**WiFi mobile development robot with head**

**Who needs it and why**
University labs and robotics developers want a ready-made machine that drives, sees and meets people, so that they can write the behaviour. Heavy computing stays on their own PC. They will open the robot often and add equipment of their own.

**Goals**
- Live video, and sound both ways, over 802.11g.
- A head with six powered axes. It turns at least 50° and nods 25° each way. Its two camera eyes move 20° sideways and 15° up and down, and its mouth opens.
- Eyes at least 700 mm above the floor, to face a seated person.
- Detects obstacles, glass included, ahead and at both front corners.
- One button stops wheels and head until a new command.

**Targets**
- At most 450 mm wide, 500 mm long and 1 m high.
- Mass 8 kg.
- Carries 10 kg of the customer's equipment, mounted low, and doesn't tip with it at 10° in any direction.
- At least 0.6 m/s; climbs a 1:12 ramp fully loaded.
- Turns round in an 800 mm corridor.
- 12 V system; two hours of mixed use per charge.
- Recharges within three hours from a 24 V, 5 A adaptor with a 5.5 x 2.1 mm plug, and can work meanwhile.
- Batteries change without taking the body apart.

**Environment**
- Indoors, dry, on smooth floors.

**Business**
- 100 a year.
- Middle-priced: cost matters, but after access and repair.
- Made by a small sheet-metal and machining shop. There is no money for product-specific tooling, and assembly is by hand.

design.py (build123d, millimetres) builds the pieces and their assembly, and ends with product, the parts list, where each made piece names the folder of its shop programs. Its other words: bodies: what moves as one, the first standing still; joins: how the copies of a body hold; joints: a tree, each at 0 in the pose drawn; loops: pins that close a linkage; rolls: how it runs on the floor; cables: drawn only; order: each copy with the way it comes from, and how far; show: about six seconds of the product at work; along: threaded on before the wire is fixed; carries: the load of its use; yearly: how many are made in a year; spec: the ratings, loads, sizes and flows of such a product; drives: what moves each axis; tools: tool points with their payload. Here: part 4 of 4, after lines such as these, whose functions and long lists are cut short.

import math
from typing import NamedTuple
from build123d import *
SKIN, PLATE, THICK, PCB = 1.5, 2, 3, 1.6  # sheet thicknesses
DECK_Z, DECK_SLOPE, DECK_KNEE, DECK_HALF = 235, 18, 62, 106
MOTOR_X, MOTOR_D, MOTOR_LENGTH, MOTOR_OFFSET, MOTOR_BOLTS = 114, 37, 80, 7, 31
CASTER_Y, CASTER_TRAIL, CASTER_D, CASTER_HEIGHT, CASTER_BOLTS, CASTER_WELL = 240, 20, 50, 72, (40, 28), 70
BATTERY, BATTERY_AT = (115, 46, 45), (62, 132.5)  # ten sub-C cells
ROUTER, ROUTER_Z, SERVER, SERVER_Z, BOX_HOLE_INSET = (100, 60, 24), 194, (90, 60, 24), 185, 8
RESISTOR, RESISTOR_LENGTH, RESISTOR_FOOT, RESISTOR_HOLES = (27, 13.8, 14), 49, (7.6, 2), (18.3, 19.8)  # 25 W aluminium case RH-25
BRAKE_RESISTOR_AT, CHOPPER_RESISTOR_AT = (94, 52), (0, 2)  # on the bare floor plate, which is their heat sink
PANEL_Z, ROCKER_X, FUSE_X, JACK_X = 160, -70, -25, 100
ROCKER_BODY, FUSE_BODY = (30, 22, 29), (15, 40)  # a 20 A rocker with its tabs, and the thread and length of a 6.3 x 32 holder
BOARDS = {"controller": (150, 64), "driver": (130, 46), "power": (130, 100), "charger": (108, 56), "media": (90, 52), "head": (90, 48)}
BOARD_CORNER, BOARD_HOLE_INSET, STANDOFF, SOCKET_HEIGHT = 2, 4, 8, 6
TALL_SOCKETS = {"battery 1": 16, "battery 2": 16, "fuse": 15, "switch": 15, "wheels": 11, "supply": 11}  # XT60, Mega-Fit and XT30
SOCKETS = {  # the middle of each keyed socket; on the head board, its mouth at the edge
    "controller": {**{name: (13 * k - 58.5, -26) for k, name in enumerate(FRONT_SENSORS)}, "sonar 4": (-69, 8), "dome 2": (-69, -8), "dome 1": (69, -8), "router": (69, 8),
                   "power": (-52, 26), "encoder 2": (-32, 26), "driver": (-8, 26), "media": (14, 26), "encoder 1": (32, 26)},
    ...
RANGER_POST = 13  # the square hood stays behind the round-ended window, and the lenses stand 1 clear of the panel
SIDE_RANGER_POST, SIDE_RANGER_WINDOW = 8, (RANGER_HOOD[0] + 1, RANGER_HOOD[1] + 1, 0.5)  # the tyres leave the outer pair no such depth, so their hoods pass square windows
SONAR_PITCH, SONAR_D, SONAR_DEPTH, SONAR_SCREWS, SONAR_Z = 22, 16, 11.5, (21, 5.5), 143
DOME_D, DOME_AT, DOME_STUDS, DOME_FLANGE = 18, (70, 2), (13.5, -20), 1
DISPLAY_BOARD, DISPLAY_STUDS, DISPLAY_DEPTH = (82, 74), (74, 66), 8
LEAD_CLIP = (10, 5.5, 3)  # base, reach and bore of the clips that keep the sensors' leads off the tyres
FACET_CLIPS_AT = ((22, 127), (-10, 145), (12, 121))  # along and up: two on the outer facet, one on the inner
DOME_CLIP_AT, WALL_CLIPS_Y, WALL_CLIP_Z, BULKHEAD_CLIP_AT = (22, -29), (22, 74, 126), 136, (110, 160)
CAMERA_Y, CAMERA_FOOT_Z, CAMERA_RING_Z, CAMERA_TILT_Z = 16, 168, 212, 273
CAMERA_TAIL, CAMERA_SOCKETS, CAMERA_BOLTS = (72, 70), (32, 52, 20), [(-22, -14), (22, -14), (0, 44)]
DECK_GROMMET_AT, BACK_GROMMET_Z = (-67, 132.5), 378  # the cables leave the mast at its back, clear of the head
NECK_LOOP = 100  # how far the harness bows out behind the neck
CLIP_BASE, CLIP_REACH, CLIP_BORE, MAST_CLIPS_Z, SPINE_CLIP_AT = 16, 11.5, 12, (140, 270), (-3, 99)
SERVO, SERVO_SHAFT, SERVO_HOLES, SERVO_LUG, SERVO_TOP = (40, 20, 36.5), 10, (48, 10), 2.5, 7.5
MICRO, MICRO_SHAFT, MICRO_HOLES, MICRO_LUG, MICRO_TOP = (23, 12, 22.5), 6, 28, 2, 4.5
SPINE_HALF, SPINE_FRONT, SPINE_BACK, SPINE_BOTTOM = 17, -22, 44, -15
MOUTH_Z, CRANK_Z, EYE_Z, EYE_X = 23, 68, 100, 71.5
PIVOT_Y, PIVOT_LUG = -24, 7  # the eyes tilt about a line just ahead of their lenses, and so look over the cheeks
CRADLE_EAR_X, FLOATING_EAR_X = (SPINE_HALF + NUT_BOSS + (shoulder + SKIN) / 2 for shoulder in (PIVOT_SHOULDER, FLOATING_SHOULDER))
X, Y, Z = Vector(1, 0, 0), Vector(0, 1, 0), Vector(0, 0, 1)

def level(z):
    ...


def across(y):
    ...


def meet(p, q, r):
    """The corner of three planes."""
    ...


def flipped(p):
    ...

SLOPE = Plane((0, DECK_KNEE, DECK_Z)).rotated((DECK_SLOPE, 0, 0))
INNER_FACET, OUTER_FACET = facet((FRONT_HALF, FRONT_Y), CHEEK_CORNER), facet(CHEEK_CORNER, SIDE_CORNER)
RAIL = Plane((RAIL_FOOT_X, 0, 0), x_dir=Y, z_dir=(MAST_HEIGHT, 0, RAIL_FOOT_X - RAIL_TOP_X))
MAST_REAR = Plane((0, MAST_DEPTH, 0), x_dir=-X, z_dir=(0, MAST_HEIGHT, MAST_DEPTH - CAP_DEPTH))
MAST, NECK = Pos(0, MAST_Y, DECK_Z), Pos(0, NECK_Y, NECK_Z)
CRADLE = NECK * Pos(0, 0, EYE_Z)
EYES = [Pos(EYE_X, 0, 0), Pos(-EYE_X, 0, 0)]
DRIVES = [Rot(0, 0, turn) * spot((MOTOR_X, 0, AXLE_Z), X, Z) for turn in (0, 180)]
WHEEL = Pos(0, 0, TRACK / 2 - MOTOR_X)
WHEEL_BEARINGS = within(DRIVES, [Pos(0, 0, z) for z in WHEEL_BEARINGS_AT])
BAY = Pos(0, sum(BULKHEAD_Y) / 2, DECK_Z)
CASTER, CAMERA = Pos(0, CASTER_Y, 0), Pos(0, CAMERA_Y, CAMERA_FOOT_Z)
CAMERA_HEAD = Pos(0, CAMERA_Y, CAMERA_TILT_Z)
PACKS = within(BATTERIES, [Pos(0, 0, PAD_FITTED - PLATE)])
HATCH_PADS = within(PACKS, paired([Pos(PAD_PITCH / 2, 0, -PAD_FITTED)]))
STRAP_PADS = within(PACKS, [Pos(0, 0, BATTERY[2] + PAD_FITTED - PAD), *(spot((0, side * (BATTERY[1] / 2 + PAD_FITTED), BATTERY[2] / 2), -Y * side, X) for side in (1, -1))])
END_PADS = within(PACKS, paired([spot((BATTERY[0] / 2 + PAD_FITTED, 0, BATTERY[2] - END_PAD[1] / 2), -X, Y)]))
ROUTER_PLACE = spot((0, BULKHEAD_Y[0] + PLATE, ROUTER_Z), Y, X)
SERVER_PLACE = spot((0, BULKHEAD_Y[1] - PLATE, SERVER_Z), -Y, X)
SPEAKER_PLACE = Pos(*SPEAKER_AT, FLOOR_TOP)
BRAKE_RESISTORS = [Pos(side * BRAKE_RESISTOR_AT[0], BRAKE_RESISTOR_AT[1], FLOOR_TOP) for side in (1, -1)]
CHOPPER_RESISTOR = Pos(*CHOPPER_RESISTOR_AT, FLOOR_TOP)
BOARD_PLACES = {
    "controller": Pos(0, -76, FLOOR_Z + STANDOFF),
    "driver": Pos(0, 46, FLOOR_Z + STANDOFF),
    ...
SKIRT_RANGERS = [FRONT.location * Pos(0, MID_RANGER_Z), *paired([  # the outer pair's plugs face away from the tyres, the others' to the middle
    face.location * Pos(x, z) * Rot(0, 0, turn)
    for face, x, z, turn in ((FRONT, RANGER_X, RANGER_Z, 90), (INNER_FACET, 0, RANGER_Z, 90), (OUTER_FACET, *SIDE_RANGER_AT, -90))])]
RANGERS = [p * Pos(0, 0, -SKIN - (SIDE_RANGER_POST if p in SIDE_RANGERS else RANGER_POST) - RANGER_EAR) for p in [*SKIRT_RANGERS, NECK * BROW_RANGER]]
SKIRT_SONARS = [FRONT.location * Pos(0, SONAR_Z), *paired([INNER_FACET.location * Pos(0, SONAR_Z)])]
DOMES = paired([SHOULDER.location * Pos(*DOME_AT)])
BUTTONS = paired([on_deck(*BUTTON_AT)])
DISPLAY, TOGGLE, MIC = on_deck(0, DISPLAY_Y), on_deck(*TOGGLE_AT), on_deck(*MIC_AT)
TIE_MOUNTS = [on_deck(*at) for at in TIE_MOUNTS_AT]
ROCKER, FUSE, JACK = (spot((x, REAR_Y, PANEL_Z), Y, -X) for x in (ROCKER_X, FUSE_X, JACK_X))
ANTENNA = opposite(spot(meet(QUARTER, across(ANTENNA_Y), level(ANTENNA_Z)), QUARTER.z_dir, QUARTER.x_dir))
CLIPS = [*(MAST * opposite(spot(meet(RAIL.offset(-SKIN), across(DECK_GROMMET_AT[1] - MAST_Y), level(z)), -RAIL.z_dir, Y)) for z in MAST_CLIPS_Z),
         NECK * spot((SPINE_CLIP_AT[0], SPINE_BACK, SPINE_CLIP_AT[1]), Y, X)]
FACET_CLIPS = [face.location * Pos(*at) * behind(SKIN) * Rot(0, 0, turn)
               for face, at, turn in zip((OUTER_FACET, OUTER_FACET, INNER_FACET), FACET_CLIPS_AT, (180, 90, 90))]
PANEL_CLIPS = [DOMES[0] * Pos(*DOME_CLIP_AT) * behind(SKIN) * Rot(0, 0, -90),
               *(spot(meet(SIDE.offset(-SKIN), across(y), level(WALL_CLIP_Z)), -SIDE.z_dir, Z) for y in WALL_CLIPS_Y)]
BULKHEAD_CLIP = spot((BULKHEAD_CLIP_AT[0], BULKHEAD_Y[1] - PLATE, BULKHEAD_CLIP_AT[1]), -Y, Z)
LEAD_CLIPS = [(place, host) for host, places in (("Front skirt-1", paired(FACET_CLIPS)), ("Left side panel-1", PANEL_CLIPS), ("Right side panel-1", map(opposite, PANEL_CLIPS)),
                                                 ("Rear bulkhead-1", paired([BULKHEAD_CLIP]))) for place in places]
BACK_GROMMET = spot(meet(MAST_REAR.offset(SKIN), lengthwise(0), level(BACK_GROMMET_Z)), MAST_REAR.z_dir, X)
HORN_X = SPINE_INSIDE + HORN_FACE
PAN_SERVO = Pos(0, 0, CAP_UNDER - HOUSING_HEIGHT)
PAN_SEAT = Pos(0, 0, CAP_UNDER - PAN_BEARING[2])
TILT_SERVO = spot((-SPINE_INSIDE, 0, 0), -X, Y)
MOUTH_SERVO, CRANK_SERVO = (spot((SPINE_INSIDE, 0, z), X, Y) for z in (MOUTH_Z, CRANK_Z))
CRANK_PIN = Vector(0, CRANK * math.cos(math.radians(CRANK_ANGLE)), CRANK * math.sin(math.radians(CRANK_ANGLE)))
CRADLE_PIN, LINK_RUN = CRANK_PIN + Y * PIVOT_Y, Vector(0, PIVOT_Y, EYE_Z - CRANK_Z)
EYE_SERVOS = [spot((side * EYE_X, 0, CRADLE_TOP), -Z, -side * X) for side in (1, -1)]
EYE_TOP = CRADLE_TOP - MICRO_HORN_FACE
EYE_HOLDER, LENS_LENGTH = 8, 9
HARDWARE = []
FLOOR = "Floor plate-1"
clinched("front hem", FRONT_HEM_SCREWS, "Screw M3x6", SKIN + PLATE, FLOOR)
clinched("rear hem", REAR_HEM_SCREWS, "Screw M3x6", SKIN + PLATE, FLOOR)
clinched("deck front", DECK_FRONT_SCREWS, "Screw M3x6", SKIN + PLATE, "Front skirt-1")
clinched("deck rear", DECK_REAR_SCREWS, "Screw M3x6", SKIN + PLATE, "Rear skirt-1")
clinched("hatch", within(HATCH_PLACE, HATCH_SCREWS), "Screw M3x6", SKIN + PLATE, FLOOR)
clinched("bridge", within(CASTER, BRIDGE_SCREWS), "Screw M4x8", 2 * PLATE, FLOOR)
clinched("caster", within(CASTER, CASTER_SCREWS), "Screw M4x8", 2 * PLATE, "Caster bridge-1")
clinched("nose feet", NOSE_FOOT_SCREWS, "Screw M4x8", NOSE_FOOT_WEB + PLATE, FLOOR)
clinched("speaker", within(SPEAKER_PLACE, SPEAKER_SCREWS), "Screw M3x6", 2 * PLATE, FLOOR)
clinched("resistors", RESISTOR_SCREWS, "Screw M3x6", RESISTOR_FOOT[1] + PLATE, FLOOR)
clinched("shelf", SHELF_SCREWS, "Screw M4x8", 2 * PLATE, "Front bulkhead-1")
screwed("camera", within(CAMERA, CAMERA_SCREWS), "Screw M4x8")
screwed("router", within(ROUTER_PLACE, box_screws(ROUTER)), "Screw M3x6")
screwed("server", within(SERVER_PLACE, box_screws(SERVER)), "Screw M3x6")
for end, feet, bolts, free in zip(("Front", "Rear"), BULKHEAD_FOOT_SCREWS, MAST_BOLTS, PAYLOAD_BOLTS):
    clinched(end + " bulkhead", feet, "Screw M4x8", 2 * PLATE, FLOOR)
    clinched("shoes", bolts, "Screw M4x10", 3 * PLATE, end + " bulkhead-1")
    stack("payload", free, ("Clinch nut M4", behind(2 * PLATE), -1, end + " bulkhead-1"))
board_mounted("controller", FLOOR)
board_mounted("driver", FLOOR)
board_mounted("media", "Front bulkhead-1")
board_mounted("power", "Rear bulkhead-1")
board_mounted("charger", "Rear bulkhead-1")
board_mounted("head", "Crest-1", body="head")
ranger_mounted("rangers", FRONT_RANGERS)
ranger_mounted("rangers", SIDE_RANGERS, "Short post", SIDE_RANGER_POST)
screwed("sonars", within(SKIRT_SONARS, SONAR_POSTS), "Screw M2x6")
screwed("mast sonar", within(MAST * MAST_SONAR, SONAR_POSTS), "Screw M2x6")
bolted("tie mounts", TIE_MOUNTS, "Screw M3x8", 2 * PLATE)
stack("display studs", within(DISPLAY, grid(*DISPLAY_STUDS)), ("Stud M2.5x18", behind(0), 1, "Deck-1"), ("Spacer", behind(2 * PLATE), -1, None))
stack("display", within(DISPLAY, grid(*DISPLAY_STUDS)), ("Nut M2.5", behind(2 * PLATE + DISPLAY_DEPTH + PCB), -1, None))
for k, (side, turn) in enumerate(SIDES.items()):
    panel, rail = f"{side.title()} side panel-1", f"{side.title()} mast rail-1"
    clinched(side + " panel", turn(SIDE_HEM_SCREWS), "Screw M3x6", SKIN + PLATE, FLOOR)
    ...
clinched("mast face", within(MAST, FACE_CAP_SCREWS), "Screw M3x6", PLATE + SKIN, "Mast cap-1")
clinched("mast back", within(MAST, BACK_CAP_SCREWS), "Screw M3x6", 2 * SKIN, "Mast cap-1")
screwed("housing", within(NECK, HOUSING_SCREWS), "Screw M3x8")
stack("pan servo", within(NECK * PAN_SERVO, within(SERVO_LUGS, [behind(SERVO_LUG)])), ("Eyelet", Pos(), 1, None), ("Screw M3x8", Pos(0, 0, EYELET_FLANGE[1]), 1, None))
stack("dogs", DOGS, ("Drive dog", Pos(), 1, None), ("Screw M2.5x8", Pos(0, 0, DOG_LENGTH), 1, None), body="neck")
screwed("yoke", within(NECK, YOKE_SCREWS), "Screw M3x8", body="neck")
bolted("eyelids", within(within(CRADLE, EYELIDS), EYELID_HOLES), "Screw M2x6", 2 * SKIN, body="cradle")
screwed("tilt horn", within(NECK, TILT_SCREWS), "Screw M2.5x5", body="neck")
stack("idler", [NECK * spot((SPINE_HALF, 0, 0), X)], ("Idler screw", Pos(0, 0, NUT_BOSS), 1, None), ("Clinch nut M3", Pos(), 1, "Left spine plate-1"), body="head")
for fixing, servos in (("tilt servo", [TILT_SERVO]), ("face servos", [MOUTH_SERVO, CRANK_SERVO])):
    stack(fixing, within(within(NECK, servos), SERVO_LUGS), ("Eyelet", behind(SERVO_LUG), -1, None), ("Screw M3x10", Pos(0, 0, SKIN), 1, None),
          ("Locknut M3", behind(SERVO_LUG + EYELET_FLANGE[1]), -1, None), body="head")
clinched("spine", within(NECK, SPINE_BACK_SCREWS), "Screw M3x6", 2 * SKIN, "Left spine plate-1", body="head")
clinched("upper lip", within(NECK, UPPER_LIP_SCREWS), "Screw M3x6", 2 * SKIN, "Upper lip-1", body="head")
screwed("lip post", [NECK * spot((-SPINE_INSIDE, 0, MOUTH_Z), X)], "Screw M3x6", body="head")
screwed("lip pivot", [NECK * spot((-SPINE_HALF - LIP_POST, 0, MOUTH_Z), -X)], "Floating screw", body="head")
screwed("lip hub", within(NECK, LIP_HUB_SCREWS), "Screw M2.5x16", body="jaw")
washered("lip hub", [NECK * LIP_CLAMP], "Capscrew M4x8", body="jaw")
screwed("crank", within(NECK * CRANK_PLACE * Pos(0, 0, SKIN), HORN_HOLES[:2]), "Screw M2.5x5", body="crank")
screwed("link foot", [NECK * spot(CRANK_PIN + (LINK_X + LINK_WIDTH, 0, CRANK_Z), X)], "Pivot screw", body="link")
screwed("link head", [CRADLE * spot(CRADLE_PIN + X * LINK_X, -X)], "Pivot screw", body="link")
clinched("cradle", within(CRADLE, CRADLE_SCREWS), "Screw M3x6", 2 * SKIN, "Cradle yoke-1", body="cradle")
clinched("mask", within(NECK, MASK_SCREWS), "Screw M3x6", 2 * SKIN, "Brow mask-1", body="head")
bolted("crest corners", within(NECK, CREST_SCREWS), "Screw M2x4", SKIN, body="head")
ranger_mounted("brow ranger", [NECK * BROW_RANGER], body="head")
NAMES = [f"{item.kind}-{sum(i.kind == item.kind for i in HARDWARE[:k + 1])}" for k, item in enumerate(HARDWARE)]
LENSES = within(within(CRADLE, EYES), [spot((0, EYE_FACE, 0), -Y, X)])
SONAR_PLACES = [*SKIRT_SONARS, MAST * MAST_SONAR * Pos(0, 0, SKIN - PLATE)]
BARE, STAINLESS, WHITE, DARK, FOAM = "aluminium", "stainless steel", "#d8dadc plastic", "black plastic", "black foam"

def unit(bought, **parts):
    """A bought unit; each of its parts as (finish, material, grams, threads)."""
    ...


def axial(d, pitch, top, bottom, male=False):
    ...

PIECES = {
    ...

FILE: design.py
    **unit(f"hexagon spacer M3 x {RANGER_POST}, tapped through", Ranger_post=(BARE, "aluminium", 0.7, axial(3, 0.5, 0, RANGER_POST))),
    **unit(f"hexagon spacer M3 x {SIDE_RANGER_POST}, tapped through", Short_post=(BARE, "aluminium", 0.5, axial(3, 0.5, 0, SIDE_RANGER_POST))),
    **unit("nylon spacer 2.7 x 5 x 8", Spacer=("white plastic", "PA6", 0.1)),
}


def some(name, *numbers):
    return [f"{name}-{n}" for n in numbers]


def firsts(*names):
    return [f"{name}-1" for name in names]


def numbered(number, *names):
    return [f"{name}-{number}" for name in names]


MOVING = {
    "left wheel": [*numbered(1, "Motor shaft", "Wheel hub", "Wheel circlip", "Wheel", "Tyre"), *some("Wheel bearing inner ring", 1, 2)],
    "right wheel": [*numbered(2, "Motor shaft", "Wheel hub", "Wheel circlip", "Wheel", "Tyre"), *some("Wheel bearing inner ring", 3, 4)],
    "caster fork": ["Caster fork-1"],
    "caster wheel": ["Caster wheel-1"],
    "camera yoke": ["Camera yoke-1"],
    "camera head": firsts("Camera head", "Camera lens", "Camera glass"),
    "neck": [*some("Neck servo horn", 1, 2), *firsts("Neck spindle", "Pan circlip", "Neck yoke", "Pan bearing inner ring", "Idler bearing outer ring")],
    "head": ["Neck servo-2", "Ranger-8", "Cable clip-3", *some("Face servo", 1, 2), *some("Fin", 1, 2), *some("Grommet", 1, 2),
             *firsts("Left spine plate", "Right spine plate", "Idler bearing inner ring", "Upper lip", "Lip post", "Crest", "Brow mask", "Left cheek", "Right cheek", "Head board")],
    "jaw": firsts("Face servo horn", "Lip hub", "Lower lip"),
    "crank": ["Face servo horn-2", "Eye crank-1"],
    "link": ["Eye link-1"],
    "cradle": ["Cradle bar-1", "Cradle yoke-1", *some("Eyelid", 1, 2), *some("Eye servo", 1, 2)],
    "left eye": numbered(1, "Eye servo horn", "Eye plate", "Eye lens", "Eye board", "Eye ring", "Lens lock ring"),
    "right eye": numbered(2, "Eye servo horn", "Eye plate", "Eye lens", "Eye board", "Eye ring", "Lens lock ring"),
}


def point(place, *local):
    return [round(v, 3) for v in (place * Pos(*local)).position]


def hinge(name, on, moves, at, axis, limits=None, **more):
    return {"name": name, "type": "hinge", "on": on, "moves": moves, "at": at, "axis": list(axis), **({"range": limits} if limits else {}), **more}


def drive(joint, case, output, rated, peak, speed):
    return {"joint": joint, "by": [case, output], "rated": rated, "peak": peak, "speed": speed}


# Steps of assembly


def put(names, way=None, travel=30):
    return {"put": [names] if isinstance(names, str) else names, **({"from": [round(v, 5) for v in way], "travel": travel} if way else {})}


def group(name, *steps):
    return {"group": name, "steps": [s for step in steps for s in (step if isinstance(step, list) else [step])]}


def batches(chosen, travel):
    """One step for all chosen hardware of one kind that comes from one side."""
    found = {}
    for name, item in zip(NAMES, HARDWARE):
        if chosen(item):
            found.setdefault((item.kind, tuple(round(v, 5) for v in item.way)), []).append(name)
    return [put(names, way, travel) for (_, way), names in found.items()]


def fasten(fixing):
    return batches(lambda item: item.fixing == fixing and not item.host, 20)


def with_inserts(host):
    """The first steps of a group: a panel, and the nuts and studs that are pressed into it."""
    return [put(host), *batches(lambda item: item.host == host, 10)]


def fitted(host, way, travel=40):
    """A panel that gets its inserts aside, and then goes on."""
    return [group(host[:-2].lower(), with_inserts(host)), put("@" + host[:-2].lower(), way, travel)]


def outward(place):
    return Plane(place).z_dir


def sonar(k):
    return [f"Sonar board-{k}", *some("Sonar can", 2 * k - 1, 2 * k), *some("Sonar mesh", 2 * k - 1, 2 * k)]


def edgings(*numbers):
    return put([*some("Long edging", *numbers), *some("Short edging", *numbers)], Y, 15)


def lead_clips(panel):
    return [put(f"Lead clip-{k}", outward(place), 10) for k, (place, host) in enumerate(LEAD_CLIPS, 1) if host == panel]

def bearing(name, k):
    return numbered(k, name + " bearing outer ring", name + " bearing inner ring")


def drive_unit(side, k):
    """Each bearing is pressed on to the hub by its inner ring, and slides into the barrel."""
    out = outward(DRIVES[k - 1])
    return [group(side + " drive", with_inserts(f"Motor bracket-{k}"), put(numbered(k, "Gearmotor", "Motor shaft"), -out, 50), fasten(side + " motor"),
                  group(side + " axle", put(f"Wheel hub-{k}"), put(bearing("Wheel", 2 * k), -out), put(f"Bearing barrel-{k}", -out), put(bearing("Wheel", 2 * k - 1), -out),
                        put(f"Wheel circlip-{k}", -out)),
                  put(f"@{side} axle", out), fasten(side + " barrel"), fasten(side + " hub"), put(numbered(k, "Wheel", "Tyre"), out), fasten(side + " wheel")),
            put(f"@{side} drive", Z, 70), *fasten(side + " bracket")]


def side_unit(side, k):
    """The sensor's lead is tied along the panel on the bench, and is plugged in while the panel stands open like a door about its rear edge."""
    out, panel, handle = outward(DOMES[k - 1]), f"{side.title()} side panel-1", f"{side.title()} handle-1"
    return [group(side + " side", with_inserts(panel), put(f"Motion sensor-{k}", -out, 15), fasten(side + " dome"), lead_clips(panel),
                  group(side + " handle", with_inserts(handle)), put(f"@{side} handle", (Z / 7 - outward(DRIVES[k - 1])).normalized(), 70), fasten(side + " handle")),
            put(f"@{side} side", outward(DRIVES[k - 1]), 110), *fasten(side + " panel")]


def cheek_unit(side, k):
    out = outward(DRIVES[k - 1])
    return [group(side + " cheek", with_inserts(f"{side.title()} cheek-1"), put(f"Fin-{k}", out), fasten(side + " cheek")),
            put(f"@{side} cheek", out, 70), *fasten(side + " fin")]


UP_SLOPE = SLOPE.z_dir
ORDER = group(
    "robot", with_inserts(FLOOR), drive_unit("left", 1), drive_unit("right", 2), put("Axle stiffener-1", Z, 70), fasten("stiffener"),
    fitted("Caster bridge-1", Z), fasten("bridge"), put(firsts("Caster plate", "Caster fork", "Caster wheel"), -Z), fasten("caster"),
    put(some("Nose foot", 1, 2), -Z), fasten("nose feet"),
    *[[group(f"strap {k}", with_inserts(f"Battery strap-{k}"), put(f"Battery pad-{3 * k - 2}", -Z, 55), put(f"Battery pad-{3 * k - 1}", -Y, 10), put(f"Battery pad-{3 * k}", Y, 10),
             put(f"End pad-{2 * k - 1}", -X, 10), put(f"End pad-{2 * k}", X, 10)),
       put(f"@strap {k}", Z, 60)] for k in (1, 2)], fasten("straps"),
    put(firsts("Controller board", "Driver board", "Speaker"), Z), fasten("controller board"), fasten("driver board"), fasten("speaker"),
    put([*some("Brake resistor", 1, 2), "Chopper resistor-1"], Z), fasten("resistors"),
    group("front bulkhead", with_inserts("Front bulkhead-1"), edgings(1, 2), put("Router-1", Y), fasten("router"), put("Media board-1", -Y), fasten("media board")),
    put("@front bulkhead", Z, 60), fasten("Front bulkhead"),
    group("rear bulkhead", with_inserts("Rear bulkhead-1"), edgings(3, 4), put("Video server-1", -Y), fasten("server"),
          put(firsts("Power board", "Charger board"), Y), fasten("power board"), fasten("charger board"), lead_clips("Rear bulkhead-1")),
    put("@rear bulkhead", Z, 190), fasten("Rear bulkhead"),
    group("camera", put("Camera shelf-1"), put(firsts("Camera base", "Camera yoke", "Camera head", "Camera lens", "Camera glass"), Z), fasten("camera")),
    put("@camera", -Y, 60), fasten("shelf"),
    group("front", with_inserts("Front skirt-1"), lead_clips("Front skirt-1"), fasten("rangers posts"), [put(f"Ranger-{k + 1}", -outward(p), 15) for k, p in enumerate(SKIRT_RANGERS)], fasten("rangers"),
          [put(sonar(k + 1), -outward(p), 15) for k, p in enumerate(SKIRT_SONARS)], fasten("sonars")),
    put("@front", -Y, 110), fasten("front hem"),
    group("deck", with_inserts("Deck-1"), put("Display window-1", -UP_SLOPE), fasten("display studs"), put(firsts("Display", "Display glass"), -UP_SLOPE), fasten("display"),
          put(some("Button", 1, 2), UP_SLOPE), put([*some("Button nut", 1, 2), *some("Tie mount", 1, 2), *firsts("Mute switch", "Microphone")], -UP_SLOPE),
          put("Mute switch nut-1", UP_SLOPE), fasten("tie mounts"), put("Deck grommet-1", Z)),
    put("@deck", Z, 170), fasten("deck front"), put(firsts("Left deck fin", "Right deck fin"), Z), fasten("deck fins"),
    fitted("Mast shoe-1", Z), fitted("Mast shoe-2", Z), fasten("shoes"),
    group("mast",
          # the bearing is pressed on to the spindle by its inner ring, and then into the housing by its outer one;
          # the spindle is swung through its range, so that the dogs centre the servo, before that is screwed tight
          group("pan unit", group("spindle", put("Neck spindle-1"), put(bearing("Pan", 1), -Z), put("Pan circlip-1", -Z)), put("Neck housing-1"), put("@spindle", Z),
                group("pan servo", put(firsts("Neck servo", "Neck servo horn")), fasten("dogs")), put("@pan servo", -Z), fasten("pan servo")),
          with_inserts("Mast cap-1"), put("@pan unit", -Z), fasten("housing"),
          group("yoke", put("Neck yoke-1"), put(bearing("Idler", 1), X)), put("@yoke", Z), fasten("yoke"),
          fitted("Left mast rail-1", X), fasten("left rail"), fitted("Right mast rail-1", -X), fasten("right rail"), put(some("Cable clip", 1, 2), outward(CLIPS[0]), 20),
          group("mast face", put("Mast face-1"), put(sonar(4), Y), fasten("mast sonar")), put("@mast face", -Y), fasten("mast face"),
          put("Mast back-1", MAST_REAR.z_dir), fasten("mast back"), put("Mast grommet-1", MAST_REAR.z_dir)),
    put("@mast", Z, 90), fasten("mast"),
    group("head", with_inserts("Left spine plate-1"), [put(numbered(k, "Face servo", "Face servo horn"), -X, 50) for k in (1, 2)], fasten("face servos"),
          group("right spine", with_inserts("Right spine plate-1"), put(numbered(2, "Neck servo", "Neck servo horn"), X, 50), fasten("tilt servo"), put("Lip post-1", -X), fasten("lip post")),
          put("@right spine", -X, 50), fasten("spine"), put("Cable clip-3", Y),
          fitted("Upper lip-1", -Y), fasten("upper lip"),
          put("Lip hub-1", X), put("Lower lip-1", -Y, 60), fasten("lip hub"), fasten("lip pivot"), put("Eye crank-1", X), fasten("crank"),
          group("cradle", with_inserts("Cradle yoke-1"), put("Eye link-1", X), fasten("link head"), put("Cradle bar-1", Z), fasten("cradle"),
                [put(numbered(k, "Eye servo", "Eye servo horn"), Y) for k in (1, 2)], put(some("Nut M2", 1, 2, 3, 4), Y, 20), fasten("eye servos")[0],
                put(some("Eyelid", 1, 2), -Y), fasten("eyelids"), put(some("Eye plate", 1, 2), -Z), fasten("eye plates"),
                [put(numbered(k, "Eye lens", "Eye board"), Y) for k in (1, 2)], put(some("Eye ring", 1, 2), -Y), put(some("Lens lock ring", 1, 2), -Y)),
          {"put": ["@cradle"], "path": [[0, 0, 10], [0, -80, 0]]}, fasten("cradle pivots"), fasten("link foot"),
          group("crest", with_inserts("Crest-1"), put(some("Grommet", 1, 2), Z), fasten("crest corners")), put("@crest", Z), fasten("crest"),
          group("mask", with_inserts("Brow mask-1"), fasten("brow ranger posts"), put("Ranger-8", Y), fasten("brow ranger")), put("@mask", -Y, 90), fasten("mask"),
          put("Head board-1", Z), fasten("head board"), cheek_unit("left", 1), cheek_unit("right", 2)),
    put("@head", Z, 50), fasten("tilt horn"), fasten("idler"),
    # the leads of deck, mast and head are plugged in now, through the open back and sides; those of the rear skirt through the sides
    group("rear", with_inserts("Rear skirt-1"), put(firsts("Main switch", "Fuse holder", "Charge socket"), Y, 50), put(firsts("Fuse holder nut", "Charge socket nut"), -Y, 50),
          put("Antenna-1", outward(ANTENNA)), put("Antenna nut-1", -outward(ANTENNA), 15)),
    put("@rear", Y, 160), fasten("rear hem"), fasten("deck rear"),
    side_unit("left", 1), side_unit("right", 2),
    put(some("Battery", 1, 2), -Z, 50), group("hatch", put("Battery hatch-1"), put(some("Battery pad", 7, 8, 9, 10), Z)), put("@hatch", -Z), fasten("hatch"),
)["steps"]

# Wiring

PLUG_SUNK = 2  # how far a lead reaches into a side-entry socket


class End(NamedTuple):
    """Where a cable leaves a plug."""

    body: str
    at: Vector
    out: Vector


def plug(place, at, out=-Z, body="base"):
    start = (place * Pos(*at)).position
    return End(body, start, (place * Pos(*at) * Pos(out)).position - start)


def socket(board, name):
    x, y = SOCKETS[board][name]
    if board == "head":
        out = Y if y == BOARDS[board][1] / 2 else X * math.copysign(1, x)
        return plug(BOARD_PLACES[board], Vector(x, y, PCB + SOCKET_HEIGHT / 2) - out * PLUG_SUNK, out, "head")
    return plug(BOARD_PLACES[board], (x, y, PCB + TALL_SOCKETS.get(name, SOCKET_HEIGHT)), Z)


def port(place, size, side, row):
    return plug(place, (side * (size[0] / 2 - 4), 17 * row, size[2] / 2), X * side)


def servo_lead(place, body):
    return plug(NECK * place, (SERVO[0] - SERVO_SHAFT, 0, SERVO_TOP - SERVO[2] + 4), X, body)


def via(*points, body="base", frame=Pos()):
    return [(body, (frame * Pos(*p)).position) for p in points]


def in_head(*points, body="head"):
    return via(*points, body=body, frame=NECK)


def lane(x, z, start, end):
    """A straight run fore and aft, through the bulkheads' windows."""
    return via((x, start, z), (x, end, z))


def over(name, z):
    """The point above a socket of the controller."""
    return via((*tuple(socket("controller", name).at)[:2], z))


def up_the_mast(inward, back, top):
    """Through the deck's grommet and the clips on the right rail, to the given height."""
    x, y = DECK_GROMMET_AT[0] + inward, DECK_GROMMET_AT[1] + back
    return via((x, y, DECK_Z - 55), (x, y, DECK_Z + 65), (inward - meet(RAIL.offset(-SKIN - CLIP_REACH), level(top - DECK_Z), across(0)).X, y, top))


def out_of_the_mast(x):
    """Across the inside of the mast, through the grommet in its back, and up behind the cap."""
    return via((x, 0, -26), (x, 0, NECK_LOOP / 2), frame=MAST * BACK_GROMMET)


def neck_loop(x):
    """The slack for pan and tilt, and the run through the clip on the spine."""
    x, y = x + SPINE_CLIP_AT[0], SPINE_BACK + CLIP_REACH
    return [*in_head((x - 30, NECK_LOOP, -10), body="neck"), *in_head((x - 10, NECK_LOOP, 35), (x, y, 55), (x, y, 115))]


def past(mount):
    return via((0, 0, -PLATE - 9), frame=mount)


def tied(clips, side):
    """Straight through each of the left side's clips, or through their twins on the right."""
    return via(*((side * x, y, z) for clip in clips for x, y, z in (point(clip, 0, along, LEAD_CLIP[1]) for along in (-6, 6))))


def round_the_tyre(side):
    """An outer ranger's lead: up the facet, and forward along the skirt through its clips."""
    first, second, third = (tied([clip], side) for clip in FACET_CLIPS)
    depth = -SKIN - LEAD_CLIP[1]
    corners = [point(OUTER_FACET.location, along, FACET_CLIPS_AT[1][1], depth) for along in (FACET_CLIPS_AT[0][0], -26)]
    rise, fall = (via((side * x, y, z)) for x, y, z in corners)
    start = via(point(RANGERS[3 if side > 0 else 6], 0, RANGER_PLUG[1] + 10.5, RANGER_PLUG[2]))
    return [*start, *first, *rise, *second[:1], *fall, *third]


def behind_the_tyre(side):
    """A motion sensor's lead: aft along the side panel, by a loop of slack well behind the wheel to the rear bulkhead, and forward inboard of the motor bracket."""
    return [*tied(PANEL_CLIPS, side)[1:], *via((side * 165, 150, 118), (side * 138, 165, 118)), *tied([BULKHEAD_CLIP], side)[:1],
            *via((side * 97, 167.5, BULKHEAD_CLIP_AT[1])), *lane(side * 93, 143, 130, AHEAD), *via((side * 82, -55, 136))]


def resistor_tag(place, end):
    return plug(place, (end * (RESISTOR_LENGTH / 2 - 1.5), 0, RESISTOR[2] / 2 + 1), Z)


def core(board, name, along):
    """One wire of a socket's plug."""
    whole = socket(board, name)
    return whole._replace(at=whole.at + X * along)


def cable(kind, start, end, *ways):
    """From plug to plug by straight runs, with every corner rounded to four diameters."""
    d, finish = kind
    radius, stub = 4 * d, 5 * d + 1
    way = [p for w in ways for p in w]
    first, last = ([] if way and (way[k][1] - e.at).cross(e.out).length < 0.01 else [(e.body, e.at + e.out * stub)] for k, e in ((0, start), (-1, end)))
    way = [(start.body, start.at), *first, *way, *last, (end.body, end.at)]
    points = [(start.body, start.at, start.out)]
    for (_, before), (body, corner), (_, after) in zip(way, way[1:], way[2:]):
        arrive, leave = (corner - before).normalized(), (after - corner).normalized()
        tangent = max(d, radius * (arrive - leave).length / (arrive + leave).length)
        points += [(body, corner - arrive * tangent, arrive), (body, corner + leave * tangent, leave)]
    points.append((end.body, end.at, -end.out))
    return {"d": d, "finish": finish, "through": [[body, [round(v, 2) for v in at], [round(v, 3) for v in on.normalized()]] for body, at, on in points]}


HEAVY, TWIN, SIGNAL, MULTI = (5, "#b3170f plastic"), (3, "#b3170f plastic"), (2, "#6f7276 plastic"), (3.5, "#6f7276 plastic")
HARNESS, COAX, PATCH, RIBBON, FINE = (5.5, "black rubber"), (2.5, "black rubber"), (3.5, "#2b5fb0 plastic"), (1.5, "#7a1410 plastic"), (1.8, "black rubber")
WIRE = (1.8, "#b3170f silicone")
AHEAD, ASTERN = 62, 203  # where the runs through the bulkheads turn
PACK_LEAD, THERMISTOR_LEAD = (-44, -14, BATTERY[2]), (-51, -14, BATTERY[2])
RANGER_PLUG, SONAR_PLUG, DOME_PLUG = (0, 12.4, 3), (0, -7, -SONAR_DEPTH - PCB - 6), (4, -29, -SKIN - DOME_FLANGE - PCB - 3)
BUTTON_PLUG, DISPLAY_PLUG = (0, 0, -26), (0, DISPLAY_BOARD[1] / 2 - 5, -2 * PLATE - DISPLAY_DEPTH - PCB - 6)

# Rails: BATTERY 12 V, 16 A at most, from two NiMH packs, each through an ideal diode, so that neither feeds the other. The 15 A slow fuse, the 20 A switch and a
#   cut-off (off under 9.7 V, on over 11.8 V) lead to the 12 V rail, by XT60 (30 A) and Mega-Fit (23 A) plugs and HEAVY leads of two 1.5 mm2 cores.
#   From it: NETWORK, a regulated 12 V, 1.6 A, behind 3 A; 5 V, 3 A, behind 1.5 A to the controller
#   (which makes 3.3 V, 0.5 A) and 0.75 A to the head; DRIVE 12 V, 14 A at most, behind the 16 A stop relay. From DRIVE: NECK 6 V, 5 A, behind 2.5 A for each servo,
#   and FACE 6 V, 5 A, behind 3 A.
# ADAPTOR 24 V, 5 A, by a TWIN lead and a 6.3 A fuse to the charger board. That charges each pack at 1.8 A, behind 3 A, and ends by voltage drop, by the pack's
#   thermistor (SIGNAL leads) or after 3 hours. It also makes MAINS 15 V, 3 A, which feeds BATTERY through a third ideal diode and shuts the packs' two,
#   so that the robot runs on the adaptor while they charge. One HEAVY lead with VH (10 A) plugs takes all three to the power board.
# Wheel motors (1.67 A rated, 5 A stall each): a MOSFET bridge and a resettable fuse (holds 1.85 A, trips by 3.7 A) each on the driver board, from DRIVE by XT30 (15 A)
#   and a HEAVY lead, and on by VH and TWIN leads. The controller reads the greater of the two currents, and folds it back to the rating after 2 seconds.
#   What they give back goes into the chopper resistor (6.8 ohm, 40 W while DRIVE is over 16.6 V), by two WIREs. Encoders: two quadrature inputs of the controller, SIGNAL leads.
# Pan servo (2 A): NECK, pulsed by the controller, RIBBON lead from the power board. Tilt servo (2 A): NECK; mouth, eye tilt (0.8 A each) and
#   eye pan servos (0.5 A each): FACE; all five pulsed by the head board, RIBBON leads; the HARNESS brings both rails, 5 V and the serial line.
# Skirt rangers, sonars and motion sensors: 5 V and an input each on the controller, SIGNAL leads. Brow ranger: the head board, FINE lead.
# Eye cameras: 5 V from the head board by FINE leads, their video by twin COAX to the video server. Deck camera, router and server: NETWORK, TWIN leads;
#   PATCH leads to the router, and COAX to its antenna. Display, microphone, loudspeaker, mute switch and right green button: the media board.
# The left green button (stop, behind 0.5 A) breaks the stop relay's coil, and so takes DRIVE from the wheels and from all six servos; the deck camera runs on.
#   The same line, as RUN, drops the driver board's relay, which closes each motor through its brake resistor (10 ohm, 9.4 W at top speed, two WIREs), and tells the controller,
#   which takes ENABLE from the stop relay until it is told to start again. There are no holding brakes and no fans.
CABLES = [
    # the slack over the packs lets each down through the floor, where its lead is unplugged
    cable(HEAVY, plug(PACKS[0], PACK_LEAD, Z), socket("power", "battery 1"), via((18, 118.5, 134)), lane(104, 134, 118.5, ASTERN + 22)),
    cable(HEAVY, plug(PACKS[1] * Rot(0, 0, 180), PACK_LEAD, Z), socket("power", "battery 2"), via((-18, 146.5, 127)), lane(95, 127, 146.5, ASTERN + 35), via((38, ASTERN + 35, 156))),
    cable(HEAVY, plug(FUSE, (0, 0, -FUSE_BODY[1])), socket("power", "fuse"), via((FUSE_X, ASTERN + 29, PANEL_Z), (22, ASTERN + 29, 156))),
    cable(HEAVY, plug(ROCKER, (0, 0, -ROCKER_BODY[2])), socket("power", "switch"), via((ROCKER_X, ASTERN + 16, PANEL_Z), (4, ASTERN + 16, 156))),
    cable(SIGNAL, plug(PACKS[0], THERMISTOR_LEAD, Z), socket("charger", "thermistor 1"), via((11, 118.5, 140)), lane(77, 140, 118.5, ASTERN - 8), via((77, ASTERN - 3, 193))),
    cable(SIGNAL, plug(PACKS[1] * Rot(0, 0, 180), THERMISTOR_LEAD, Z), socket("charger", "thermistor 2"), via((-11, 146.5, 114)), lane(74, 114, 146.5, ASTERN - 13),
          via((70, ASTERN - 13, 155), (70, ASTERN - 3, 183))),
    cable(TWIN, plug(JACK, (0, 0, -13)), socket("charger", "adaptor")),
    cable(HEAVY, socket("charger", "power"), socket("power", "charge"), via((30, ASTERN + 12, 175), (30, ASTERN + 22, 140))),
    cable(TWIN, plug(BUTTONS[0], BUTTON_PLUG), socket("power", "stop"), lane(86, 142, AHEAD, ASTERN)),
    cable(HEAVY, socket("power", "wheels"), socket("driver", "supply"), lane(-101, 126, ASTERN + 17, AHEAD - 4)),
    cable(MULTI, socket("power", "control"), socket("controller", "power"), via((42, ASTERN, 71)), lane(-101, 114, ASTERN, AHEAD), lane(-85, 122, 30, -50)),
    cable(TWIN, socket("power", "router"), port(ROUTER_PLACE, ROUTER, -1, 1), via((-59, ASTERN, 135)), lane(-76, 177, ASTERN, 104)),
    cable(TWIN, socket("power", "server"), port(SERVER_PLACE, SERVER, -1, -1), via((-59, ASTERN - 2, 124)), lane(-90, 124, ASTERN - 2, 161), via((-90, 161, 168))),
    cable(TWIN, socket("power", "camera"), plug(CAMERA, flipped(CAMERA_SOCKETS), -X), via((-59, ASTERN - 2, 113)), lane(-84, 113, ASTERN - 2, 68), via((-84, 68, 188))),
    cable(COAX, plug(ANTENNA, (0, 0, -11)), port(ROUTER_PLACE, ROUTER, -1, -1), lane(-74, 200, ASTERN + 12, 104)),
    cable(PATCH, port(ROUTER_PLACE, ROUTER, 1, 0), plug(CAMERA, CAMERA_SOCKETS, X), via((70, 104, 194), (70, 68, 185))),
    cable(PATCH, port(ROUTER_PLACE, ROUTER, 1, -1), port(SERVER_PLACE, SERVER, 1, 1)),
    cable(SIGNAL, socket("controller", "router"), port(ROUTER_PLACE, ROUTER, 1, 1), lane(74, 130, -60, 104), via((74, 104, 177))),
    cable(MULTI, socket("controller", "driver"), socket("driver", "control")),
    cable(SIGNAL, socket("controller", "media"), socket("media", "control"), via((14, -30, 90), (6, 40, 90))),
    *(cable(TWIN, plug(place, (MOTOR_OFFSET, -side * 9, -MOTOR_LENGTH)), socket("driver", f"motor {k + 1}"), via((side * 19, 9, 97), (side * 21.5, 54, 92)))
      for k, (place, side) in enumerate(zip(DRIVES, (1, -1)))),
    *(cable(SIGNAL, plug(place, (MOTOR_OFFSET, side * 9, -MOTOR_LENGTH)), socket("controller", f"encoder {k + 1}"), via((side * 23, -35, 97)))
      for k, (place, side) in enumerate(zip(DRIVES, (1, -1)))),
    *(cable(WIRE, resistor_tag(place, side * end), core("driver", f"brake {k + 1}", -side * end * 1.25), via((side * (BRAKE_RESISTOR_AT[0] + end * 23), BRAKE_RESISTOR_AT[1], z), (side * 30, 44 - 2 * end, z + 3)))
      for k, (place, side) in enumerate(zip(BRAKE_RESISTORS, (1, -1))) for end, z in ((-1, 81), (1, 85))),
    *(cable(WIRE, resistor_tag(CHOPPER_RESISTOR, end), core("driver", "chopper", end * 2.5)) for end in (1, -1)),
    cable(SIGNAL, plug(RANGERS[0], RANGER_PLUG, Y), socket("controller", "ranger 1"), over("ranger 1", 99)),
    *(cable(SIGNAL, plug(RANGERS[k - 1], RANGER_PLUG, Y), socket("controller", f"ranger {k}"), way, over(f"ranger {k}", height))
      for first, side in ((2, 1), (5, -1)) for k, (way, height) in enumerate((([], 95), (via((side * 92, -110, 95)), 101), (round_the_tyre(side), 91)), first)),
    *(cable(SIGNAL, plug(place, SONAR_PLUG), socket("controller", f"sonar {k + 1}"), over(f"sonar {k + 1}", 118)) for k, place in enumerate(SKIRT_SONARS)),
    *(cable(SIGNAL, plug(place, (side * DOME_PLUG[0], *DOME_PLUG[1:]), X * side), socket("controller", f"dome {k + 1}"), behind_the_tyre(side), past(TIE_MOUNTS[1]) * k, over(f"dome {k + 1}", 125))
      for k, (place, side) in enumerate(zip(DOMES, (1, -1)))),
    cable(MULTI, plug(DISPLAY, DISPLAY_PLUG), socket("media", "display"), via((0, -20, 130))),
    cable(SIGNAL, plug(TOGGLE, (0, 0, -PLATE - 11)), socket("media", "mute"), via((-54, -86, 157)), past(TIE_MOUNTS[0]), via((-27, -20, 130))),
    cable(SIGNAL, plug(MIC, (0, 0, -9)), socket("media", "microphone"), via((27, -20, 130))),
    cable(SIGNAL, plug(BUTTONS[1], BUTTON_PLUG), socket("media", "button"), via((-70, 45, 122), (40, 45, 122))),
    cable(SIGNAL, plug(SPEAKER_PLACE, (0, 0, 17), Z), socket("media", "speaker"), lane(90, 113, ASTERN + 12, AHEAD), via((60, AHEAD, 103))),
    cable(SIGNAL, socket("media", "audio"), port(SERVER_PLACE, SERVER, 1, 0), via((60, 52, 90)), lane(80, 120, 52, 161), via((80, 161, 185))),
    cable(SIGNAL, socket("controller", "sonar 4"), plug(SONAR_PLACES[3], SONAR_PLUG), lane(-74, 140, -60, 129), up_the_mast(2, -4.3, 520), via((-25, 105, 560))),
    cable(RIBBON, socket("power", "pan servo"), servo_lead(PAN_SERVO, "base"), via((-72, 186, 100)), lane(-72, 118, 186, 145), up_the_mast(2, 4.3, 540),
          via((20, 120, 568), (38.5, 110, 593))),
    cable(HARNESS, socket("power", "head"), socket("head", "harness"), via((2, ASTERN + 8, 70)), lane(-82, 138, ASTERN + 8, 133), up_the_mast(-2.5, 0, 535), out_of_the_mast(-3), neck_loop(-2.5)),
    cable(COAX, port(SERVER_PLACE, SERVER, -1, 1), socket("head", "video"), via((-60.5, 161, 202), (-60.5, 133, 202)), up_the_mast(3.5, 0, 535)[1:], out_of_the_mast(3),
          neck_loop(3.5), in_head((-3, 50.5, 130), (-14, 54, 146))),
    cable(RIBBON, servo_lead(TILT_SERVO, "head"), socket("head", "tilt servo"), in_head((11, 52, -4), (35, 52, -5), (35, 52, 11), (9, 52, 22), (9, 52, 125))),
    cable(RIBBON, servo_lead(MOUTH_SERVO, "head"), socket("head", "mouth servo"), in_head((-9.5, 49, MOUTH_Z), (5, 49, 60), (5, 49, 140))),
    cable(RIBBON, servo_lead(CRANK_SERVO, "head"), socket("head", "crank servo"), in_head((-9.5, 49, CRANK_Z), (-9.5, 49, 140))),
    *(cable(RIBBON, plug(CRADLE * place, (MICRO[0] - MICRO_SHAFT, 0, MICRO_TOP - MICRO[2] + 3), X, "cradle"), socket("head", f"eye servo {k + 1}"),
            in_head((side * 46, 20, 132), body="cradle"), in_head((side * 63, 30, 138), (side * 63, 30, 166), (side * 72, 18, 166), (side * 68, 2, 164.1)))
      for k, (place, side) in enumerate(zip(EYE_SERVOS, (1, -1)))),
    *(cable(FINE, plug(place, (0, 0, -SKIN - EYE_HOLDER - PCB - 4), body=body), socket("head", f"eye {k + 1}"),
            in_head((side * inboard_x, 20, 96), body="cradle"), in_head((side * (inboard_x - 3), 28, 120), (side * 68.5, 28, 134), (side * 68.5, 28, 166), (side * 64, 12.5, 164.1)))
      for k, (place, body, side, inboard_x) in enumerate(zip(LENSES, ("left eye", "right eye"), (1, -1), (43, 56)))),
    cable(FINE, plug(RANGERS[-1], RANGER_PLUG, Y, "head"), socket("head", "ranger"),
          in_head((30, -33, 116), (38, -30, 141), (40, 24, 143), (65, 25, 136), (65, 25, 164))),
]

product = {
    "name": "WiFi mobile development robot with head",
    "yearly": 100,
    "pieces": PIECES,
    "bodies": {"base": [], **{body: [*names, *(n for n, item in zip(NAMES, HARDWARE) if item.body == body)] for body, names in MOVING.items()}},
    "joins": [
        *([name, item.host, "press"] for name, item in zip(NAMES, HARDWARE) if item.host),
        ["Pan bearing outer ring-1", "Neck housing-1", "press"], ["Pan bearing inner ring-1", "Neck spindle-1", "press"], ["Idler bearing outer ring-1", "Neck yoke-1", "press"],
        *([f"Wheel bearing inner ring-{k + 1}", f"Wheel hub-{k // 2 + 1}", "press"] for k in range(len(WHEEL_BEARINGS))),
        ["Wheel circlip-1", "Wheel hub-1", "snap"], ["Wheel circlip-2", "Wheel hub-2", "snap"], ["Pan circlip-1", "Neck spindle-1", "snap"],
        ["Main switch-1", "Rear skirt-1", "snap"], ["Microphone-1", "Deck-1", "snap"], ["Deck grommet-1", "Deck-1", "snap"],
        ["Mast grommet-1", "Mast back-1", "snap"], ["Grommet-1", "Crest-1", "snap"], ["Grommet-2", "Crest-1", "snap"],
        *([f"Battery pad-{k + 1}", f"Battery strap-{k // 3 + 1}" if k < len(STRAP_PADS) else "Battery hatch-1", "glue"] for k in range(len(STRAP_PADS + HATCH_PADS))),
        *([f"End pad-{k + 1}", f"Battery strap-{k // 2 + 1}", "glue"] for k in range(len(END_PADS))),
        *([f"{size} edging-{k + 1}", f"{end} bulkhead-1", "snap"] for size in ("Long", "Short") for k, end in enumerate(("Front", "Front", "Rear", "Rear"))),
        ["Cable clip-1", "Right mast rail-1", "glue"], ["Cable clip-2", "Right mast rail-1", "glue"], ["Cable clip-3", "Right spine plate-1", "glue"],
        *([f"Lead clip-{k}", host, "glue"] for k, (_, host) in enumerate(LEAD_CLIPS, 1)),
    ],
    "joints": [
        hinge("left wheel", "base", "left wheel", point(DRIVES[0] * WHEEL), X),
        hinge("right wheel", "base", "right wheel", point(DRIVES[1] * WHEEL), X),
        hinge("caster swivel", "base", "caster fork", point(CASTER, 0, 0, CASTER_HEIGHT - 6), Z),
        hinge("caster roll", "caster fork", "caster wheel", point(CASTER, 0, CASTER_TRAIL, CASTER_D / 2), X),
        hinge("camera pan", "base", "camera yoke", [0, CAMERA_Y, CAMERA_RING_Z], Z, [-170, 170]),
        hinge("camera tilt", "camera yoke", "camera head", point(CAMERA_HEAD), -X, [-30, 90]),
        hinge("neck pan", "base", "neck", point(NECK * PAN_SEAT), Z, [-60, 60]),
        hinge("neck tilt", "neck", "head", point(NECK), -X, [-30, 30]),  # without power the spine's toe and heel stop it just beyond this range
        hinge("mouth", "head", "jaw", point(NECK, 0, 0, MOUTH_Z), X, [0, 25]),
        hinge("eye tilt", "head", "crank", point(NECK, HORN_X, 0, CRANK_Z), -X, [-20, 20]),
        # the next two have no range of their own: the parallelogram turns them as far as the crank
        hinge("link pin", "crank", "link", point(NECK, CRANK_PIN + (HORN_X, 0, CRANK_Z)), X),
        hinge("cradle pivot", "head", "cradle", point(CRADLE, 0, PIVOT_Y, 0), -X),
        hinge("left eye pan", "cradle", "left eye", point(CRADLE * EYES[0], 0, 0, EYE_TOP), Z, [-25, 25]),
        hinge("right eye pan", "cradle", "right eye", point(CRADLE * EYES[1], 0, 0, EYE_TOP), Z, [-25, 25]),
    ],
    "loops": [{"between": ["link", "cradle"], "at": point(CRADLE, CRADLE_PIN + X * CRADLE_EAR_X), "axis": list(X)}],

    "drives": [
        drive("left wheel", "Gearmotor-1", "Motor shaft-1", 1.3, 3.9, 480),
        drive("right wheel", "Gearmotor-2", "Motor shaft-2", 1.3, 3.9, 480),
        drive("camera pan", "Camera base-1", "Camera yoke-1", 0.1, 0.15, 100),
        drive("camera tilt", "Camera yoke-1", "Camera head-1", 0.07, 0.1, 70),
        drive("neck pan", "Neck servo-1", "Neck servo horn-1", 0.6, 1.3, 300),
        drive("neck tilt", "Neck servo-2", "Neck servo horn-2", 0.6, 1.3, 300),
        drive("mouth", "Face servo-1", "Face servo horn-1", 0.15, 0.4, 400),
        drive("eye tilt", "Face servo-2", "Face servo horn-2", 0.15, 0.4, 400),
        drive("left eye pan", "Eye servo-1", "Eye servo horn-1", 0.07, 0.2, 400),
        drive("right eye pan", "Eye servo-2", "Eye servo horn-2", 0.07, 0.2, 400),
    ],
    "rolls": {"along": [0, -1, 0], "wheels": [["left wheel", "Tyre-1"], ["right wheel", "Tyre-2"], ["caster roll", "Caster wheel-1"]]},
    # The payload is bolted to the four nuts in the bay between the mast's legs. With its centre up to 60 above the deck there, the robot stands at 10 degrees;
    # the controller ramps the wheels at 1 m/s2.
    "tools": [{"on": "Deck-1", "at": point(BAY), "payload_kg": 10}],
    "carries": [{"on": ["Deck-1"], "newtons": 100}],
    "cables": CABLES,
    "order": ORDER,
    "show": [
        {"move": {"roll": 300, "neck tilt": -12, "eye tilt": -15, "camera tilt": -20}, "seconds": 1.5},
        {"move": {"neck pan": 50, "left eye pan": 22, "right eye pan": 22, "camera pan": 100, "camera tilt": 10, "eye tilt": 0}, "seconds": 1.2},
        {"move": {"neck pan": -50, "left eye pan": -22, "right eye pan": -22, "camera pan": -100}, "seconds": 1.6},
        {"move": {"neck pan": 0, "neck tilt": 25, "eye tilt": 15, "left eye pan": 0, "right eye pan": 0, "camera pan": 0, "camera tilt": 55}, "seconds": 1},
        {"move": {"mouth": 25}, "seconds": 0.3},
        {"move": {"mouth": 0}, "seconds": 0.3},
        {"move": {"mouth": 20}, "seconds": 0.3},
        {"move": {"roll": 0, "mouth": 0, "neck tilt": 0, "eye tilt": 0, "camera tilt": 0}, "seconds": 1.2},
    ],
    "spec": {"grams": 8000, "volts": 12, "size": [380, 440, 870]},
}
